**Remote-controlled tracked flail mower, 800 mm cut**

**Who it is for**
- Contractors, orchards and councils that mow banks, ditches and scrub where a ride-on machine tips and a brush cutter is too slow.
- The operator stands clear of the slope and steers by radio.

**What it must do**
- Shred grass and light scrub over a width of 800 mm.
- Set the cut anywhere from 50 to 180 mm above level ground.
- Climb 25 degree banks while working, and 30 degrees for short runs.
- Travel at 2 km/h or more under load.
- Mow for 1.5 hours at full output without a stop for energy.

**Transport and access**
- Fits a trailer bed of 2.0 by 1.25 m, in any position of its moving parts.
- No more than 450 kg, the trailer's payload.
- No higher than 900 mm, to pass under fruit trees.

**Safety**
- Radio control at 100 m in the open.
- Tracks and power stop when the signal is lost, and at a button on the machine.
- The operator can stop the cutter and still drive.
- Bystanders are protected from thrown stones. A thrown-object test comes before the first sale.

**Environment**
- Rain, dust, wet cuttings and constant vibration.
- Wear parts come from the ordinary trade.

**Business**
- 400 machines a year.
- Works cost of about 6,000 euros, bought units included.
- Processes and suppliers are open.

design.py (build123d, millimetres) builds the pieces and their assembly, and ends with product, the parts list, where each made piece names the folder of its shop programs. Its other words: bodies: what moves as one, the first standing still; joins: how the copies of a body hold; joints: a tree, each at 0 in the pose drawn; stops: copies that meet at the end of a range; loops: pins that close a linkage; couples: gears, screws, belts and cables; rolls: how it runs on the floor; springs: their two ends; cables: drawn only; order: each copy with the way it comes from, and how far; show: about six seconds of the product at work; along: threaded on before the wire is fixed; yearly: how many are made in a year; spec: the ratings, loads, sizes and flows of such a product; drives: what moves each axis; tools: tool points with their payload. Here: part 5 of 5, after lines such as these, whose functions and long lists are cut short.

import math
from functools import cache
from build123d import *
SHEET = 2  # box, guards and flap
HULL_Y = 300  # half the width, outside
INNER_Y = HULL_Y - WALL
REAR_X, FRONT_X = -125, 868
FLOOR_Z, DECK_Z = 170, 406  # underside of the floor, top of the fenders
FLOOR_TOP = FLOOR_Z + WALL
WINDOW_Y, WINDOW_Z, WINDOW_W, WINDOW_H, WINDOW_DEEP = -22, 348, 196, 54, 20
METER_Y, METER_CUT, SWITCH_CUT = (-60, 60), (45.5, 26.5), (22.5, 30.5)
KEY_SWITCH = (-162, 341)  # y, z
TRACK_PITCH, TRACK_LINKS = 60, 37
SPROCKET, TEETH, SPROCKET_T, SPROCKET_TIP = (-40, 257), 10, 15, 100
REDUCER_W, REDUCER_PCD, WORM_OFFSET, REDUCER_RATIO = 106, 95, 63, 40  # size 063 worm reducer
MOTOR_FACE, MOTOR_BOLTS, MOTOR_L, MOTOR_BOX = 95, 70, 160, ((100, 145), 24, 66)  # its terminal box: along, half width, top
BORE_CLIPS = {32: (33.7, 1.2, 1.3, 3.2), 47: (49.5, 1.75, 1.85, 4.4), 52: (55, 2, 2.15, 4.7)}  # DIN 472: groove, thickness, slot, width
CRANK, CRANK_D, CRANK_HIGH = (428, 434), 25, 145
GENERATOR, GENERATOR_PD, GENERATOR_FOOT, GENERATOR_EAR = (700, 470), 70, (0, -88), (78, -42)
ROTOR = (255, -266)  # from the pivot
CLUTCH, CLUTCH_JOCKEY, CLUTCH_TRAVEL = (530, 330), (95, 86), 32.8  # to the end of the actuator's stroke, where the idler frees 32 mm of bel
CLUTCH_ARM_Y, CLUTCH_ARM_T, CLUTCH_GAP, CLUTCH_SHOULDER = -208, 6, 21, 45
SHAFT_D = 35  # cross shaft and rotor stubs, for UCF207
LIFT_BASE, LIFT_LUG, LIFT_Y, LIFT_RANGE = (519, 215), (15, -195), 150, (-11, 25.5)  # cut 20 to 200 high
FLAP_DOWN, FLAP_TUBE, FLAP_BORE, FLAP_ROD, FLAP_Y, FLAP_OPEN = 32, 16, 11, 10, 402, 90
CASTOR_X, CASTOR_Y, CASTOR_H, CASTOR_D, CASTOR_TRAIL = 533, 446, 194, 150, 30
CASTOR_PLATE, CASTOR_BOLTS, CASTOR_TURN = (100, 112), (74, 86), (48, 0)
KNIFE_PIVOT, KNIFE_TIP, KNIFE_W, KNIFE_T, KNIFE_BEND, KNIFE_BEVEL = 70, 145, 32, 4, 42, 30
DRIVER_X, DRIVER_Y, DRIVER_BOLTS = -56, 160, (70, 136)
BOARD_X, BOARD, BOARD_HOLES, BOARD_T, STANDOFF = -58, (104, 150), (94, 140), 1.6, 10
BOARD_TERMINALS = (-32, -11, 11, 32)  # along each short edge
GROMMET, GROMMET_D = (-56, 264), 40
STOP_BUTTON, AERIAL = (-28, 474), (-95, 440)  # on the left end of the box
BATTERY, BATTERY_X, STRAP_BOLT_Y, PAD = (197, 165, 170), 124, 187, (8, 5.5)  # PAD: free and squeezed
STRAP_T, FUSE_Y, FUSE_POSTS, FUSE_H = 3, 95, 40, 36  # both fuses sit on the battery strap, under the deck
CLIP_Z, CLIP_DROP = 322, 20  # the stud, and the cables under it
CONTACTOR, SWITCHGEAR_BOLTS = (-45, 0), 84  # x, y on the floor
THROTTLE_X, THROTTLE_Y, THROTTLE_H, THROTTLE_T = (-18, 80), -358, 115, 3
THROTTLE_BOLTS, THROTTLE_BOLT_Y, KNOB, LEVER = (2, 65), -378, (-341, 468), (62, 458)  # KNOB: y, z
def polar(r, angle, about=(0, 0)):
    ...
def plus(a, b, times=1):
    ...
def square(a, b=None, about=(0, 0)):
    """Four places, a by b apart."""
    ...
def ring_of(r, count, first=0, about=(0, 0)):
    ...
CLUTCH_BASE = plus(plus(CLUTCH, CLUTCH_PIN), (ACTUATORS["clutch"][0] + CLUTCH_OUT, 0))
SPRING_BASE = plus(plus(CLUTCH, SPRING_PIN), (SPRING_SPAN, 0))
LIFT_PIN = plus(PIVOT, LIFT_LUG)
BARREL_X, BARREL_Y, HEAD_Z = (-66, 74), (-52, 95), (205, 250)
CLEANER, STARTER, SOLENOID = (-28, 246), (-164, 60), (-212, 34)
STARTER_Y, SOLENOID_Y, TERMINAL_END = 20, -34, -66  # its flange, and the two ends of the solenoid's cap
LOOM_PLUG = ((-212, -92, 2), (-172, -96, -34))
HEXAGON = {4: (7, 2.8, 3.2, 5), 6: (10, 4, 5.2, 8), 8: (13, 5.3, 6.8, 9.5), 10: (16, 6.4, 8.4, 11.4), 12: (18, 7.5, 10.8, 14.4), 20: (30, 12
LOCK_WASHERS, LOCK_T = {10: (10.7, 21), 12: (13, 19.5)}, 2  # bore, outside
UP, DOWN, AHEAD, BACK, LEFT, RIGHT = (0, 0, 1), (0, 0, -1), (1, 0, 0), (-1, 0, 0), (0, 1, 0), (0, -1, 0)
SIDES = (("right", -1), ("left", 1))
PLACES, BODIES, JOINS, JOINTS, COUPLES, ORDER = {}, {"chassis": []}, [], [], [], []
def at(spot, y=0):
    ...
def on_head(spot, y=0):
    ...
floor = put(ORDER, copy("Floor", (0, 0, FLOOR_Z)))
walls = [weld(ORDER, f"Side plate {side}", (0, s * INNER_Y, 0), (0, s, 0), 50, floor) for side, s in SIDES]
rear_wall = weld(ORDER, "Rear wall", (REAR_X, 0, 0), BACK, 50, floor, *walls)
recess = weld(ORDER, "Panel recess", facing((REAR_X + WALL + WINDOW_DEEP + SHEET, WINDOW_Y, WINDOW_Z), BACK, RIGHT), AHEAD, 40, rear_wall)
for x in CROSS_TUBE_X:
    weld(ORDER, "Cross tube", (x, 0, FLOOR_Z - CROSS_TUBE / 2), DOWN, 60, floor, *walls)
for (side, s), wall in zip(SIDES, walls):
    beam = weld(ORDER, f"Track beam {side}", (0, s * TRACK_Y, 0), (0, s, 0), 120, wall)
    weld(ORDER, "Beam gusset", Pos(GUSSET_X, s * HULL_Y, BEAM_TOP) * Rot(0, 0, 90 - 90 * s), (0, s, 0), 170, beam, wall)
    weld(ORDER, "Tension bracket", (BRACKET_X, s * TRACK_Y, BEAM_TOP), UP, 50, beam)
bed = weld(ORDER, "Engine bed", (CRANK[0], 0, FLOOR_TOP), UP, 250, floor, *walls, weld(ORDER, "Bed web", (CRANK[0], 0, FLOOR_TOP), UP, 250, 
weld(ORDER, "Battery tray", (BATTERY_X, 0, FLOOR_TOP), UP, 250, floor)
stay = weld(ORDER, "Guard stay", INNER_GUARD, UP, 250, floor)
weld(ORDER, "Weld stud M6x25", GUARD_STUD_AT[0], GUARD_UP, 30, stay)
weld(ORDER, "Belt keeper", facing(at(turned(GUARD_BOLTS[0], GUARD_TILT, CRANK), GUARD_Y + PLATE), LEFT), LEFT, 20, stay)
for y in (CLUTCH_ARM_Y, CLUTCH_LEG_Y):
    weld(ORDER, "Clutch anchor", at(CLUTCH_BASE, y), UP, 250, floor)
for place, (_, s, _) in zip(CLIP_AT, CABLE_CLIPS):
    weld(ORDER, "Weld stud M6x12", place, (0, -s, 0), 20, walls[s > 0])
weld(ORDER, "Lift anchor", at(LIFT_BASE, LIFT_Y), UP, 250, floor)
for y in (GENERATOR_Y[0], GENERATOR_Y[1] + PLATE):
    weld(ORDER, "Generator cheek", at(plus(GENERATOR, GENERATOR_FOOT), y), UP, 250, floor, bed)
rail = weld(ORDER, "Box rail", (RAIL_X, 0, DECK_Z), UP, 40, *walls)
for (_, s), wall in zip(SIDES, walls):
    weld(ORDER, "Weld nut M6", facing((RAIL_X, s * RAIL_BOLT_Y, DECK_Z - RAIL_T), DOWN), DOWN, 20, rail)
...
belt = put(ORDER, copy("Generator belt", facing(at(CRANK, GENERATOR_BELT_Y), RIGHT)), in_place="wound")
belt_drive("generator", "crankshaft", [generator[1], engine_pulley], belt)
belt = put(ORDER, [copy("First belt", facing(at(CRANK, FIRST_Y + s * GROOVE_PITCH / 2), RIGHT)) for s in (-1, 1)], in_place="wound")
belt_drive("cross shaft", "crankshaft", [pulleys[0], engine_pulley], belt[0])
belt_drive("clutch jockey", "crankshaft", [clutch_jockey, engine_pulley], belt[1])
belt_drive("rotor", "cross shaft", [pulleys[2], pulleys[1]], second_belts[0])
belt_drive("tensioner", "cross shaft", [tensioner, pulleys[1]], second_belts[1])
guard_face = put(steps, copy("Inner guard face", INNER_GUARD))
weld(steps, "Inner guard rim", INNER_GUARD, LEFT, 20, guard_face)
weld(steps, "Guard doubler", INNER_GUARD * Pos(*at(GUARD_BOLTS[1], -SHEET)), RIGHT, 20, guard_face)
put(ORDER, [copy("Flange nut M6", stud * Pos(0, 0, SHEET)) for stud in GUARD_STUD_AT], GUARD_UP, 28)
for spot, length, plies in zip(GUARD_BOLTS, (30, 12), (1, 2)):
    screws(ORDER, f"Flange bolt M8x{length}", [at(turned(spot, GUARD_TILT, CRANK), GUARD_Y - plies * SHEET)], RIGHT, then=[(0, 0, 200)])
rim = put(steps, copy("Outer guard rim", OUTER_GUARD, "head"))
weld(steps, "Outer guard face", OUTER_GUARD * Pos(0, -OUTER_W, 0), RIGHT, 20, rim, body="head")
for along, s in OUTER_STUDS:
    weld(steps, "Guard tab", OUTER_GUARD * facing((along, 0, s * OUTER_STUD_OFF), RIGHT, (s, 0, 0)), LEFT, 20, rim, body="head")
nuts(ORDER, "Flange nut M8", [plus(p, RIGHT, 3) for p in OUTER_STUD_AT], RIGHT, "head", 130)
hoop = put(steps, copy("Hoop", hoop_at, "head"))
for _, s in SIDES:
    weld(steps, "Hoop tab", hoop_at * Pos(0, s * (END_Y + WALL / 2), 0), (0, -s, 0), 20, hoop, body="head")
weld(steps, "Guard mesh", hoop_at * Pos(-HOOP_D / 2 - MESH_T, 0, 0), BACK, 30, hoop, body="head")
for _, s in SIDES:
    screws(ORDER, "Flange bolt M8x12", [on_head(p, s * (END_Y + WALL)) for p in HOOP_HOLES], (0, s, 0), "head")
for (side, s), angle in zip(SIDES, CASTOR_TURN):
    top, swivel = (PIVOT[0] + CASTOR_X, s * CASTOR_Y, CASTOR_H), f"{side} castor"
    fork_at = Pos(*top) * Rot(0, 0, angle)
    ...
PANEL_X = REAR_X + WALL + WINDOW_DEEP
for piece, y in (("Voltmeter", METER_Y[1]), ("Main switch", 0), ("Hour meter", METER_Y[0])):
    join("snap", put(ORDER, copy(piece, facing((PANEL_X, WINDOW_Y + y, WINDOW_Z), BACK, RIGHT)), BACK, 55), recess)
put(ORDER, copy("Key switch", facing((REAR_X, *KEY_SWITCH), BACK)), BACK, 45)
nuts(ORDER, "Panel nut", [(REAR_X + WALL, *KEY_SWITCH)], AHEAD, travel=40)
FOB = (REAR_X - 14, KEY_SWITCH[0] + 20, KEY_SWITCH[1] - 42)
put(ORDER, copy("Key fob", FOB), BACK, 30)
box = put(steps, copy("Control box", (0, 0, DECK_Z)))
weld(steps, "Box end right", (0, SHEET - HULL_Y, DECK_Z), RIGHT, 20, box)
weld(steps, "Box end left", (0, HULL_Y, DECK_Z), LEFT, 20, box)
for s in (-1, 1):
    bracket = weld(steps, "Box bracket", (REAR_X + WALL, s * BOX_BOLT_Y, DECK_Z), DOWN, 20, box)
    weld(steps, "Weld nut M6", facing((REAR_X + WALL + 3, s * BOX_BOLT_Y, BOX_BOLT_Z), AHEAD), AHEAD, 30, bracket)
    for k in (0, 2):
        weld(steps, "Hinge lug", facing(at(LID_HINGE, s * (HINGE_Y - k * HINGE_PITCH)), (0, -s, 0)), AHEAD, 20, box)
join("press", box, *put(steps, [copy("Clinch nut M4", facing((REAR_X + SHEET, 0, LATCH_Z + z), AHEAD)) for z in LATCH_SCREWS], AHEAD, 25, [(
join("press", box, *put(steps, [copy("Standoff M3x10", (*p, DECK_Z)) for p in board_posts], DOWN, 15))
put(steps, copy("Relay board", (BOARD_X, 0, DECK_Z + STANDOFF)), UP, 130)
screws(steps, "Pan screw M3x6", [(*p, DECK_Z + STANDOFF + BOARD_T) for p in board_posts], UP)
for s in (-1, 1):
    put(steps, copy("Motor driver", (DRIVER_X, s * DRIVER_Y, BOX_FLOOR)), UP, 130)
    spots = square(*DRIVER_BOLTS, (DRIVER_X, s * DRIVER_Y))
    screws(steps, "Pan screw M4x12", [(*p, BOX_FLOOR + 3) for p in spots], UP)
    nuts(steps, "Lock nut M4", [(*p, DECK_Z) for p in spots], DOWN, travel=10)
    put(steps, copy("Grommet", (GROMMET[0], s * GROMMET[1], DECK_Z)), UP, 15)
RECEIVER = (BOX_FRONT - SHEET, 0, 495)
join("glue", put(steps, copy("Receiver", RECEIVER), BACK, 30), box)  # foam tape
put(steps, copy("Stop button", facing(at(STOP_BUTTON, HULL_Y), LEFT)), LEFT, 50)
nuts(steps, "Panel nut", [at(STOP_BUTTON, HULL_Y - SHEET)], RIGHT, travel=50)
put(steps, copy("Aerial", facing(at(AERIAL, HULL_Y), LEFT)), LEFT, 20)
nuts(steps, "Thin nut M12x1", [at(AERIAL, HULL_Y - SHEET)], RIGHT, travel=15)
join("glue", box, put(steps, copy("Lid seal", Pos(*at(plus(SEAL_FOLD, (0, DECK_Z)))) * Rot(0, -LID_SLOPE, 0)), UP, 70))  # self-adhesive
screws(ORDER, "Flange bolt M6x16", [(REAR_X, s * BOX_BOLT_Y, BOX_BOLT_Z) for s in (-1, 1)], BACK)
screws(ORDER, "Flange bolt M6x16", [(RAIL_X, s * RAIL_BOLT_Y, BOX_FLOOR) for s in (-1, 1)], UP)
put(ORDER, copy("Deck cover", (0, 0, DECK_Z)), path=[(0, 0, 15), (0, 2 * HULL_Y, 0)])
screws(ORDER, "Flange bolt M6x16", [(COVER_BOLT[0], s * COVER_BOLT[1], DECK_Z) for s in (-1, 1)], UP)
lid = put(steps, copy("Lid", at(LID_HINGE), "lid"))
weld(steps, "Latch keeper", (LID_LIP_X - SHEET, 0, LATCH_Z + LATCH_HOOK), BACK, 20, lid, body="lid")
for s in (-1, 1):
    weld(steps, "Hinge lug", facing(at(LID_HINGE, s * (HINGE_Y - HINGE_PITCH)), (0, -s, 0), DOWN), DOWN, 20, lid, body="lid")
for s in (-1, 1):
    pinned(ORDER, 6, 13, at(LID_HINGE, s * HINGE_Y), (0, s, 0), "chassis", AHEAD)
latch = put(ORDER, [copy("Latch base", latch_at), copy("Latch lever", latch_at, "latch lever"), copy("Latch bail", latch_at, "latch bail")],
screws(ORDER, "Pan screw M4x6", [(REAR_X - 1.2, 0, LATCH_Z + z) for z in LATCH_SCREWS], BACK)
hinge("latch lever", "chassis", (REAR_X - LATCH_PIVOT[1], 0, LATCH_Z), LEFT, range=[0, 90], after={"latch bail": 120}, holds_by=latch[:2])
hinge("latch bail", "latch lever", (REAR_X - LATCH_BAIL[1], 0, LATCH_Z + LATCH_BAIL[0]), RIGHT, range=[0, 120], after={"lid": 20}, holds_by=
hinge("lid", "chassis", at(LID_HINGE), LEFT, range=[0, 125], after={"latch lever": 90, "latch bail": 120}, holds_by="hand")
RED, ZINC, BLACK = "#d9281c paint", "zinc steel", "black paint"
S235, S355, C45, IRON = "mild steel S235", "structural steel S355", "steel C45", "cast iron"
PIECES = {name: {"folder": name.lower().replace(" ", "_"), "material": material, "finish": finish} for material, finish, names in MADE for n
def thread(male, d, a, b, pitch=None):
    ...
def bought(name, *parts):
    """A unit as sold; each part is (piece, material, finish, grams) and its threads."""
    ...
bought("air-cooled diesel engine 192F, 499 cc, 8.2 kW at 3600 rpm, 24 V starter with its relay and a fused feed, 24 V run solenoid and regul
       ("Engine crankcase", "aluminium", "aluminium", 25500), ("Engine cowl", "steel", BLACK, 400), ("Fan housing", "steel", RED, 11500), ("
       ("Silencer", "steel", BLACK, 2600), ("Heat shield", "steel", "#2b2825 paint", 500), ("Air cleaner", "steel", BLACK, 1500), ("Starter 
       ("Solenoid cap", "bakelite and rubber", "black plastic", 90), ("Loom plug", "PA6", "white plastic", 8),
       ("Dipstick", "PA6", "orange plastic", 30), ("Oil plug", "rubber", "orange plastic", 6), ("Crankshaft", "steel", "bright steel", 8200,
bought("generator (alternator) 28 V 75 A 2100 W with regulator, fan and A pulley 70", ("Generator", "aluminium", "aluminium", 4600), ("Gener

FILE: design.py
bought("worm gearbox reducer size 063, 40:1, 108 N m at 2800 rpm and 145 at 1400, hollow shaft 25, register 70 H8",
       ("Reducer case", "aluminium", "aluminium", 3700, *[thread(False, 8, (*p, s * REDUCER_W / 2), (*p, s * (REDUCER_W / 2 - 18))) for p in ring_of(REDUCER_PCD / 2, 4, 45) for s in (-1, 1)],
        *[thread(False, 6, (MOTOR_FACE, *p), (MOTOR_FACE - 14, *p)) for p in square(MOTOR_BOLTS, about=(WORM_OFFSET, 0))]),
       ("Worm wheel", "bronze on a steel hub", "bronze", 1900), ("Worm", "steel", "bright steel", 600))
bought("brushless motor 24 V 1100 W, 3000 rpm, 3.5 N m, with Hall sensors and spring brake", ("Track motor", "aluminium and steel", BLACK, 4500), ("Motor rotor", "steel", "bright steel", 1600))
bought("self-locking screw actuator with DC motor 24 V 4 A, push 3000 N at 10 mm/s, stroke 125, long clevis, end switches", ("Lift actuator", "aluminium and zinc", "aluminium", 1416), ("Lift rod", "stainless steel", "chrome", 564))
bought("self-locking screw actuator with DC motor 24 V 3 A, push 800 N at 15 mm/s, stroke 50, rear mount turned 90 degrees, end switches with a signal contact", ("Clutch actuator", "aluminium and zinc", "aluminium", 673), ("Clutch rod", "stainless steel", "chrome", 217))
bought("extension spring, wire 3, outside 26, 36 coils, free length 151 inside the hooks, 1.9 N/mm, initial tension 40 N", ("Clutch spring", "spring steel", ZINC, 150))
bought("rubber track 140 x 60 x 37 with steel cores and cords", ("Rubber track", "rubber", "#2e2d2c rubber", 10500))
bought("wrapped clutching V-belt B51, 17 x 11, pitch length 1338", ("First belt", "rubber", "black rubber", 250))
bought("wrapped V-belt B47 for back-side idlers, 17 x 11, pitch length 1237", ("Second belt", "rubber", "black rubber", 220))
bought("raw-edge V-belt AX31.5, 13 x 8, pitch length 830", ("Generator belt", "rubber", "black rubber", 90))
bought("flanged bearing unit UCF207, shaft 35, bolts 92 apart", ("Bearing unit", "cast iron", "#3d6b47 paint", 1284),
       ("Bearing insert", "bearing steel 100Cr6", "blackened steel", 216, *[thread(False, 8, (*polar(SHAFT_D / 2, a), 38), (*polar(23.05, a), 38)) for a in (-100, 20)]))
bought("swivel castor, top plate 100 x 112, 150 x 50 rubber, 120 kg",
       ("Castor plate", "zinc steel", ZINC, 520), ("Castor fork", "zinc steel", ZINC, 640), ("Castor hub", "PP", "light grey plastic", 180), ("Castor tyre", "rubber", "black rubber", 560))
bought("flattened expanded steel mesh 22 x 13 x 1.5, cut to size", ("Guard mesh", S235, RED, 700))
bought("lead-acid battery 12 V 45 Ah, sealed", ("Battery", "ABS and lead", "black plastic", 13000))
bought("self-adhesive EPDM foam strip 40 x 8, cut to length", ("Battery pad", "EPDM foam", "black rubber", 22))
bought("self-adhesive EPDM foam strip 9 x 3, cut to length", ("Lid seal", "EPDM foam", "black rubber", 3))
bought("brushless motor driver 24 V, 60 A, current limit set to 80 A, with brake output", ("Motor driver", "aluminium", "aluminium", 650))
bought("radio receiver 2.4 GHz, 8 channels, 5 V, with failsafe", ("Receiver", "ABS", "black plastic", 20))
bought("screw-mount puck aerial 2.4 GHz, stud M12 x 1, with gasket and coaxial lead", ("Aerial", "ABS", "black plastic", 35, thread(True, 12, (0, 0, 0), (0, 0, -12), 1)))
bought("DC contactor 24 V coil, 250 A", ("Contactor", "PA6", "black plastic", 420))
bought("bolt-down fuse 150 A in its holder, with insulating caps", ("Main fuse", "PA6", "black plastic", 120))
bought("bolt-down fuse 100 A in its holder, with insulating caps", ("Generator fuse", "PA6", "black plastic", 120))
bought("panel voltmeter 8 to 60 V", ("Voltmeter", "ABS", "black plastic", 25))
bought("panel hour meter 12 to 36 V", ("Hour meter", "ABS", "black plastic", 35))
bought("rocker switch with breaker 24 V 15 A", ("Main switch", "PA6", "black plastic", 25))
bought("key switch 22 mm, off, on and spring-return reset, 2 NO, 24 V 15 A, with weather cap", ("Key switch", "zinc and rubber", "black plastic", 90, thread(True, 22, (0, 0, 0), (0, 0, -16), 1.5)))
bought("emergency stop button 22 mm, 40 mm head, twist release, 2 NC", ("Stop button", "PA6", "red plastic", 56, thread(True, 22, (0, 0, 0), (0, 0, -13), 1.5)))
bought("panel nut M22 x 1.5", ("Panel nut", "PA6", "black plastic", 4, thread(False, 22, (0, 0, 0), (0, 0, 6), 1.5)))
bought("spare key in its rubber cap", ("Key fob", "TPE", "black plastic", 20))
bought("rubber grommet for a 40 mm hole, 40 x 32, 2 mm panel", ("Grommet", "rubber", "black rubber", 7))
bought("toggle latch 75 x 25, wire bail, 750 N", ("Latch base", "zinc steel", RED, 9), ("Latch lever", "zinc steel", RED, 12), ("Latch bail", "zinc steel", RED, 6))
bought("push-pull control cable with friction knob, M10 sleeve", ("Pull cable sleeve", "steel", BLACK, 40, thread(True, 10, (0, 0, 0), (0, 0, -22))), ("Pull rod", "stainless steel", "stainless steel", 45), ("Pull knob", "PA6", "black plastic", 30))
bought("friction throttle lever for a control cable", ("Throttle body", "steel", BLACK, 90), ("Throttle lever", "PA6", "black plastic", 25))
bought("rotary shaft seal 40 x 52 x 7, type A, nbr", ("Shaft seal", "rubber", "black rubber", 13))
bought("flanged bronze bush 50 x 60, flange 68 x 5, cut to 15 long", ("Pivot bush", "bronze", "bronze", 150))
bought("shaft circlip DIN 471 50 x 2, groove 47 x 2.15", ("Shaft circlip 50", "spring steel", "blackened spring steel", 10))
bought("socket shoulder bolt, shoulder 12 by 45, thread M10, class 12.9", ("Shoulder screw 12x45", "steel", "blackened steel", 64, thread(True, 10, (0, 0, -CLUTCH_SHOULDER), (0, 0, -CLUTCH_SHOULDER - 16))))
bought("hexagon bolt with a plain shank M20 x 200, class 8.8, zinc plated, DIN 931", ("Axle bolt M20x200", "steel, class 8.8", ZINC, 560, thread(True, 20, (0, 0, -148), (0, 0, -200))))
bought("coach bolt M12 x 110, class 8.8, zinc plated, DIN 603", ("Coach bolt M12x110", "steel, class 8.8", ZINC, 118, thread(True, 12, (0, 0, -80), (0, 0, -110))))
for d, (bore, outside) in LOCK_WASHERS.items():
    bought(f"wedge-locking washer pair M{d}, {bore} x {outside} x {LOCK_T}, DIN 25201", (f"Lock washer M{d}", "hardened steel", ZINC, 3))
for bore in (4, 16):
    bought(f"rubber-lined P-clip for cables, bore {bore}, 15 wide, DIN 3016", (f"Cable clip {bore}", "zinc steel and EPDM", ZINC, 8 + bore // 2))
for d, length in ((6, 12), (6, 25), (8, 20), (12, 35)):
    bought(f"weld stud M{d} x {length}", (f"Weld stud M{d}x{length}", S235, "bright steel", round(d * d * length / 170), thread(True, d, (0, 0, 1), (0, 0, length))))
for d, (groove_d, t, slot, _) in BORE_CLIPS.items():
    bought(f"bore circlip DIN 472 {d} x {t}, groove {groove_d} x {slot}", (f"Bore circlip {d}", "spring steel", "blackened spring steel", round(d * d / 340)))
for d in (6, 8, 10):
    bought(f"hexagon weld nut M{d}, plain steel", (f"Weld nut M{d}", S235, "bright steel", round(d**3 / 100), thread(False, d, (0, 0, 0), (0, 0, HEXAGON[d][2]))))
for d, grip in ((10, 28), (10, 25), (6, 33), (6, 13)):
    bought(f"headed pin {d} h11 with a groove for an E-clip, grip {grip}, zinc plated", (f"Clevis pin {d}x{grip}", "free-cutting steel", ZINC, round(d * d * (grip + 10) / 160)))
for length in (32, 40):
    bought(f"parallel key DIN6885 A 8 x 7 x {length}, steel C45", (f"Key 8x7x{length}", C45, "bright steel", round(0.42 * length)))
STANDARD = {"Hex bolt": "ISO4017", "Knife bolt": "ISO4017", "Tension screw": "ISO4017", "Cap screw": "ISO4762", "Set screw": "ISO4026", "Pan screw": "ISO7045",
            "Nut": "ISO4032", "Lock nut": "ISO10511", "Thin nut": "ISO4035", "Clinch nut": "CLINCH", "Standoff": "STANDOFF", "E-clip": "DIN6799"}
GRADES = {"Knife bolt M10x40": ", class 10.9", **{piece: ", with a thread-locking patch" for piece in ("Cap screw M6x20", "Cap screw M8x30", "Pan screw M3x6", "Pan screw M4x6")}}
for piece in PLACES:
    kind, _, size = piece.rpartition(" ")
    if kind in STANDARD:
        PIECES[piece] = {"bought": f"{STANDARD[kind]} {size}{GRADES.get(piece, '')}", "finish": "blackened steel" if kind in ("Cap screw", "Set screw") else ZINC}
    elif size == "ring":
        PIECES[piece] = {"bought": f"BEARING {piece.split()[1]}, 2RS"}
    elif kind == "Flange bolt":
        d, length = map(int, size[1:].split("x"))
        bought(f"serrated hex flange bolt M{d} x {length}, class 8.8, zinc plated, DIN 6921", (piece, "steel, class 8.8", ZINC, round(d * d * (length + 2.6 * d) / 175), thread(True, d, (0, 0, -2), (0, 0, -length))))
    elif kind == "Flange nut":
        d = int(size[1:])
        bought(f"serrated flange nut M{d}, class 8, zinc plated, DIN 6923", (piece, "steel, class 8", ZINC, round(d**3 / 72), thread(False, d, (0, 0, 0), (0, 0, d))))
for piece in ("First belt", "Second belt", "Generator belt", "Rubber track", "Grommet", "Shaft circlip 50", *[f"Bore circlip {d}" for d in BORE_CLIPS]):
    PIECES[piece]["flexible"] = True

#   24 V traction, 114 A on a 30 degree slope and 160 A peak: two 12 V 45 Ah batteries in series -> main fuse (150 A) -> contactor on 25 mm2 -> each driver on 16 mm2
#   28 V charging, 75 A: generator -> its own fuse (100 A) -> the battery side of the main fuse, on 16 mm2
#   24 V control, 15 A: main fuse -> main switch with breaker -> key switch -> relay board (10 A fuse, suppressor diode), back on its own lead; voltmeter and hour meter hang on the switch
#   24 V engine, 80 A while cranking: the battery side of the main fuse -> starter solenoid on 16 mm2, back by the earth lead
#   5 V, 0.2 A: regulator on the relay board -> controller and receiver, whose aerial stands outside the steel box
# Loads
#   track motors, 57 A rated and 80 A peak: one driver each, three phase leads of 10 mm2, and a cable for the Hall sensors and the 24 V brake; the board sends speed and direction
#   lift actuator (4 A) and clutch actuator (3 A): two reversing relays each; two more cores bring back the clutch actuator's end contact
#   starter relay and run solenoid: one relay each, by the engine loom, from the engine's fused feed; the starter's relay is fed through that end contact, so the engine cranks only with the clutch off
#   contactor coil (0.5 A): one relay, which the controller switches
# Stop circuit
#   the stop button feeds a self-holding relay, and that feeds the coils of the contactor and of all other relays: a stop cuts tracks, actuators, starter and fuel,
#   the brakes close, and the dead engine brakes the rotor through the tight belts
#   twisting the button out starts nothing: the key must be turned to reset, and the controller, which senses that rail, then waits for sticks in neutral
#   on the transmitter's stop, or when the radio fails, the controller drops the contactor and the other relays; if it hangs, its watchdog resets it, and pull-downs do the same
CABLES = []
RED_LEAD, BLACK_LEAD = "red rubber", "black rubber"


def cable(d, finish, *corners, end="chassis"):
    """Straight runs, bent round each corner at 3.3 diameters; the last run ends on the body named."""
    spots = [Vector(p) for p in corners]
    ways = [(b - a).normalized() for a, b in zip(spots, spots[1:])]
    stations = [(spots[0], ways[0])]
    for p, a, b in zip(spots[1:], ways, ways[1:]):
        bend = 3.3 * d * math.tan(math.radians(a.get_angle(b)) / 2)
        stations += [(p - a * bend, a), (p + b * bend, b)]
    through = [["chassis", tuple(p), tuple(way)] for p, way in stations] + [[end, tuple(spots[-1]), tuple(ways[-1])]]
    CABLES.append({"d": d, "finish": finish, "through": through})

def from_board(s, x, slot, low):
    """From a terminal on side s of the relay board, over the driver and down through a place in the grommet."""
    gx, gy, high = GROMMET[0] + slot[0], s * (GROMMET[1] + slot[1]), 465 + 0.8 * slot[1]
    return [(x, s * TERMINAL_Y, TERMINAL_Z), (x, s * 92, TERMINAL_Z), (x, s * 92, high), (gx, gy, high), (gx, gy, low)]


TERMINAL_Y, TERMINAL_Z, TERMINAL_X = BOARD[1] / 2 - 1, DECK_Z + STANDOFF + BOARD_T + 4, [BOARD_X + x for x in BOARD_TERMINALS]
POLE_X, POLE_Y, POLE_Z = (BATTERY_X - BATTERY[0] / 2 + 25, BATTERY_X + BATTERY[0] / 2 - 25), 25, FLOOR_TOP + SHEET + BATTERY[2] + 5
FUSE_Z = STRAP_TOP + FUSE_H - 4.5
FUSE_OUT, FUSE_IN, CHARGE_OUT, CHARGE_IN = [(BATTERY_X, s * FUSE_Y + k * FUSE_POSTS / 2, FUSE_Z) for s in (-1, 1) for k in (-1, 1)]
SWITCH_IN, SWITCH_OUT = [(CONTACTOR[0], CONTACTOR[1] + s * 14, FLOOR_TOP + 80) for s in (-1, 1)]
MINUS = (POLE_X[0] - 9, POLE_Y, POLE_Z)
cable(9, BLACK_LEAD, (POLE_X[1], 9 - POLE_Y, POLE_Z), (POLE_X[1], POLE_Y - 9, POLE_Z))
cable(9, RED_LEAD, (POLE_X[0], -POLE_Y, POLE_Z + 5), (POLE_X[0], -POLE_Y, FUSE_Z), plus(FUSE_IN, (-5, 3, 0)))
cable(9, RED_LEAD, plus(FUSE_OUT, BACK, 6), plus(FUSE_OUT, BACK, 40), (0, FUSE_OUT[1], 356), (0, -60, 310), plus(SWITCH_IN, (10, -6, 40)), SWITCH_IN)
cable(7, RED_LEAD, plus(CHARGE_OUT, RIGHT, 6), plus(FUSE_IN, LEFT, 6))
for _, s in SIDES:
    def into_driver(dx, dy, low, high):
        """Up through a place in the grommet, and in to the driver's end."""
        x, y = GROMMET[0] + dx, s * (GROMMET[1] + dy)
        return [(x, y, low), (x, y, high), (x, s * (DRIVER_Y + DRIVER_BOLTS[1] / 2 - 8), high)]

    cable(7, RED_LEAD, SWITCH_OUT, plus(SWITCH_OUT, (0, 12 * s, 34)), (GROMMET[0] - 11, s * 130, 300), (GROMMET[0] - 11, s * 178, 365), *into_driver(-11, 4, 365, 437.5))
    cable(7, BLACK_LEAD, MINUS, (-2, POLE_Y, POLE_Z), (GROMMET[0] - 11, s * 130, 373), *into_driver(-11, -4, 373, 430))
    box_x, box_y, box_z = SPROCKET[0] + MOTOR_FACE + MOTOR_BOX[0][0], INNER_Y - REDUCER_W / 2, SPROCKET[1] + WORM_OFFSET + MOTOR_BOX[2] - 12
    for d, dx, dy, high in ((5, 3, -12, 437), (6, 9, -5.5, 424), (6, 9, 1, 430.5), (6, 9, 7.5, 437)):  # the signal cable and the three phases
        cable(d, BLACK_LEAD, (box_x, s * (box_y + dy), box_z), (box_x - 25, s * (box_y + dy), box_z), (40, s * (GROMMET[1] + dy), box_z), *into_driver(dx, dy, box_z, high))
    cable(3, BLACK_LEAD, (TERMINAL_X[0], s * TERMINAL_Y, TERMINAL_Z), (TERMINAL_X[0], s * (DRIVER_Y - DRIVER_BOLTS[1] / 2 + 8), TERMINAL_Z))
stud, case = (GENERATOR[0], 0, GENERATOR[1] + 78), (GENERATOR[0] + 20, 25, GENERATOR[1])
wall_y, wall_z = INNER_Y - 10, CLIP_Z - CLIP_DROP  # through the clips on the left wall
along_wall = lambda dz: [(stud[0] - 30, 200, 370 + dz), (635, wall_y - 2, wall_z + dz), (290, wall_y - 2, wall_z + dz)]
cable(7, RED_LEAD, stud, plus(stud, UP, 30), (stud[0], 70, stud[2] + 30), (stud[0], 70, 400), *along_wall(3.6), (268, 180, wall_z + 4), (235, CHARGE_IN[1], FUSE_Z), plus(CHARGE_IN, AHEAD, 6))
cable(7, BLACK_LEAD, case, plus(case, LEFT, 60), (case[0], 85, 385), *along_wall(-3.6), (268, 195, wall_z - 12), (236, 170, 363), (200, 160, 363), (POLE_X[0], 160, 363), (POLE_X[0], 70, POLE_Z), (POLE_X[0], POLE_Y + 9, POLE_Z))
starter_x, starter_z = plus(CRANK, SOLENOID)
solenoid = (starter_x, TERMINAL_END, starter_z - 11)
cable(7, RED_LEAD, plus(FUSE_IN, AHEAD, 6), (starter_x - 18, FUSE_IN[1], FUSE_Z), (starter_x - 12, -100, 425), plus(solenoid, RIGHT, 30), solenoid)
cable(7, BLACK_LEAD, (POLE_X[0] + 9, POLE_Y, POLE_Z), (90, POLE_Y, 363), (170, POLE_Y, 363), (235, 70, 400), (CRANK[0] - 150, 70, 400))
plug_top, plug_foot = [plus(at(CRANK), p) for p in LOOM_PLUG]
cable(4, BLACK_LEAD, *from_board(-1, TERMINAL_X[3], (-3, 1), 376), (GROMMET[0] - 3, -185, 376), (230, -170, 376), (plug_foot[0] + 20, -100, plug_foot[2] - 18), plug_foot)
cable(3, BLACK_LEAD, plug_top, plus(plug_top, (-8, 2, 8)), plus(solenoid, (0, -10, -6)), plus(solenoid, DOWN, 4))
cable(3, "white rubber", plus(solenoid, (-6, 6, 0)), plus(solenoid, (-30, 8, -4)), (starter_x - 26, 0, 422), (CRANK[0] - 190, 14, 415))  # the regulator's lead
cable(5, BLACK_LEAD, *from_board(-1, TERMINAL_X[1], (-3, -11), 387), (GROMMET[0] - 3, KEY_SWITCH[0], 387), (GROMMET[0] + 4, *KEY_SWITCH), (REAR_X + 40, *KEY_SWITCH))
cable(3, BLACK_LEAD, plus(plug_top, (3, -3, 0)), (starter_x, -125, 470), (starter_x + 10, -130, 548), (330, -112, 548), (CRANK[0] + 92, -120, 548), (CRANK[0] + 92, -100, 548))  # on to the run solenoid
cable(4, BLACK_LEAD, *from_board(-1, TERMINAL_X[1] + 5, (-3, -5), 381.5), (GROMMET[0] - 3, -200, 381.5), (5, -150, 381.5), (10, POLE_Y, POLE_Z), MINUS)
clutch_lead = (CLUTCH_BASE[0] - 30, CLUTCH_ROD_Y - 22, CLUTCH_BASE[1])
cable(4, BLACK_LEAD, *from_board(-1, TERMINAL_X[2], (0, 13), 374), (30, -280, 374), (265, -280, 374), (330, 6 - INNER_Y, wall_z), (430, 4 - INNER_Y, wall_z), (600, 4 - INNER_Y, wall_z), (660, -270, 225), plus(clutch_lead, RIGHT, 40), clutch_lead,
      end="clutch actuator")
lift_lead = tuple((lift_at * Pos(-46, 26, 40)).position)
cable(4, BLACK_LEAD, *from_board(1, TERMINAL_X[2], (0, 13), 374), (30, 280, 374), (262, 286, 374), (295, wall_y + 4, wall_z), (400, wall_y + 4, wall_z), (440, wall_y + 6, 260), (500, 260, 225), plus(lift_lead, LEFT, 45), lift_lead, end="lift actuator")
cable(4, BLACK_LEAD, *from_board(1, TERMINAL_X[1], (-3, -11), 387), (GROMMET[0] - 3, 170, 387), (CONTACTOR[0], 150, 215), (CONTACTOR[0], CONTACTOR[1] + 28, 215))
cable(4, BLACK_LEAD, (TERMINAL_X[3], TERMINAL_Y, TERMINAL_Z), (TERMINAL_X[3], 92, TERMINAL_Z), (STOP_BUTTON[0], 92, STOP_BUTTON[1]), at(STOP_BUTTON, HULL_Y - 47))
cable(3, BLACK_LEAD, (BOARD_X + BOARD[0] / 2 - 5, 0, TERMINAL_Z + 5), (BOARD_X + BOARD[0] / 2 - 5, 0, 445), (RECEIVER[0] - 8, 0, 462), (RECEIVER[0] - 8, 0, RECEIVER[2] - 14))
cable(3, BLACK_LEAD, (RECEIVER[0] - 8, 24, RECEIVER[2]), (RECEIVER[0] - 8, 110, RECEIVER[2]), (AERIAL[0], 205, 480), at(AERIAL, 255), at(AERIAL, HULL_Y - 12))
main_switch = lambda dy, dz: (PANEL_X + 26, WINDOW_Y + dy, WINDOW_Z + dz)
cable(4, RED_LEAD, plus(SWITCH_IN, (-6, 0, -4)), plus(SWITCH_IN, (-22, 0, -4)), plus(main_switch(0, -9), AHEAD, 20), main_switch(0, -9))
cable(4, BLACK_LEAD, main_switch(0, 9), plus(main_switch(0, 9), AHEAD, 35), (-40, KEY_SWITCH[0], KEY_SWITCH[1] - 5), (REAR_X + 40, KEY_SWITCH[0], KEY_SWITCH[1] - 5))
for s, y in zip((-1, 1), METER_Y):
    cable(3, BLACK_LEAD, main_switch(6 * s, 0), plus(main_switch(6 * s, 0), AHEAD, 14), plus(main_switch(y, 0), AHEAD, 14), plus(main_switch(y, 0), BACK, 2))
    cable(3, BLACK_LEAD, plus(main_switch(y, 8), BACK, 2), plus(main_switch(y, 8), AHEAD, 60), MINUS)
# Control cables from the stop knob and the throttle lever to the injection pump, and the spare key's cord
pump = (CRANK[0] + 70, -76, CRANK[1] + 118)
cable(6, BLACK_LEAD, (THROTTLE_X[0] + 22, *KNOB), (100, KNOB[0], KNOB[1]), (290, -200, 440), (325, -140, 540), (420, -110, 560), (pump[0] - 30, *pump[1:]), pump)
cable(6, BLACK_LEAD, (LEVER[0] + 35, THROTTLE_Y - 8, LEVER[1] + 6), (150, THROTTLE_Y - 8, LEVER[1] + 6), (300, -250, 430), (320, -150, 520), (390, -125, 566), (420, -80, 580), (420, -80, CRANK[1] + 108))
injector = (CRANK[0] - 41, -10, CRANK[1] + HEAD_Z[1] + 48)
cable(8, BLACK_LEAD, plus(injector, BACK, 5), plus(injector, (-45, 10, -5)), plus(injector, (-52, -28, -32)), plus(injector, (-11, -22, -40)))  # leak-off hose
cable(6, "zinc steel", (CRANK[0] + 96, -76, CRANK[1] + 165), (CRANK[0] + 96, -76, CRANK[1] + 180), (CRANK[0] + 72, -66, CRANK[1] + 250), (CRANK[0] + 20, -50, CRANK[1] + 268), plus(injector, (10, -12, -22)))  # injection pipe
cable(2, BLACK_LEAD, (REAR_X - 14, KEY_SWITCH[0] + 8, KEY_SWITCH[1] - 13), plus(FOB, DOWN, 1))

product = {
    "name": "Remote-controlled tracked flail mower, 800 mm",
    "yearly": 400,
    "pieces": PIECES,
    "bodies": BODIES,
    "joins": JOINS,
    "joints": JOINTS,
    "couples": COUPLES,
    # Each pin bears on the end of a slot, and runs free in it once the castors carry the head or the belts hold the idler
    "loops": [{"between": ["lift rod", "head"], "at": at(LIFT_PIN, LIFT_Y), "axis": RIGHT},
              {"between": ["clutch rod", "clutch arm"], "at": at(rod_pin, CLUTCH_ROD_Y), "axis": RIGHT}],
    "springs": [{"copy": spring, "from": ["clutch arm", at(spring_pin, CLUTCH_ROD_Y)], "to": ["chassis", at(SPRING_BASE, CLUTCH_ROD_Y)]}],
    "stops": [{"joint": "flap", "at": 0, "between": ["Flap-1", "Hood-1"]},
              {"joint": "flap", "at": FLAP_OPEN, "between": ["Flap stop-1", "Hood-1"]},
              {"joint": "lid", "at": 0, "between": ["Lid-1", "Box end right-1"]}],
    "rolls": {"along": AHEAD, "wheels": [["left castor wheel", "Castor tyre-2"]]},
    "drives": [*TRACK_DRIVES,
               {"joint": "crankshaft", "by": ["Engine crankcase-1", "Crankshaft-1"], "rated": 21.7, "peak": 27, "speed": 21600},
               {"joint": "head", "by": lift, "rated": 555, "peak": 555, "speed": 3, "brake": True},  # 3000 N on 0.185 m or more; the brake is its self-locking screw
               {"joint": "clutch arm", "by": clutch, "rated": 48, "peak": 48, "speed": 13, "brake": True}],  # 800 N on 0.06 m, against 28 N m of the spring; the brake is its self-locking screw
    "tools": [{"on": "Rotor tube-1", "at": on_head(plus(ROTOR, (0, -KNIFE_TIP))), "payload_kg": 0}],
    "cables": CABLES,
    "order": ORDER,
    "show": [{"move": {"head": 24, "clutch arm": -CLUTCH_TRAVEL}, "seconds": 1.2},
             {"move": {"head": 0, "right castor": -CASTOR_TURN[0]}, "seconds": 1.2},
             {"move": {"clutch arm": 0}, "seconds": 0.5},
             {"move": {"crankshaft": 2160, "roll": 2 * TEETH * TRACK_PITCH, "left sprocket": 720, "right sprocket": 720,
                       "right castor wheel": round(math.degrees(4 * TEETH * TRACK_PITCH / CASTOR_D))}, "seconds": 3.5, "steady": True}],
    "spec": {"grams": 355000, "volts": 24, "size": [1640, 1030, 790],
             "loads": [{"joint": "left sprocket", "newton_metres": TRACK_PEAK}, {"joint": "right sprocket", "newton_metres": TRACK_PEAK},
                       {"joint": "rotor", "newton_metres": 30}]},  # as the engine bogs down in thick growth; it mows at about 15 with the generator at full output
}
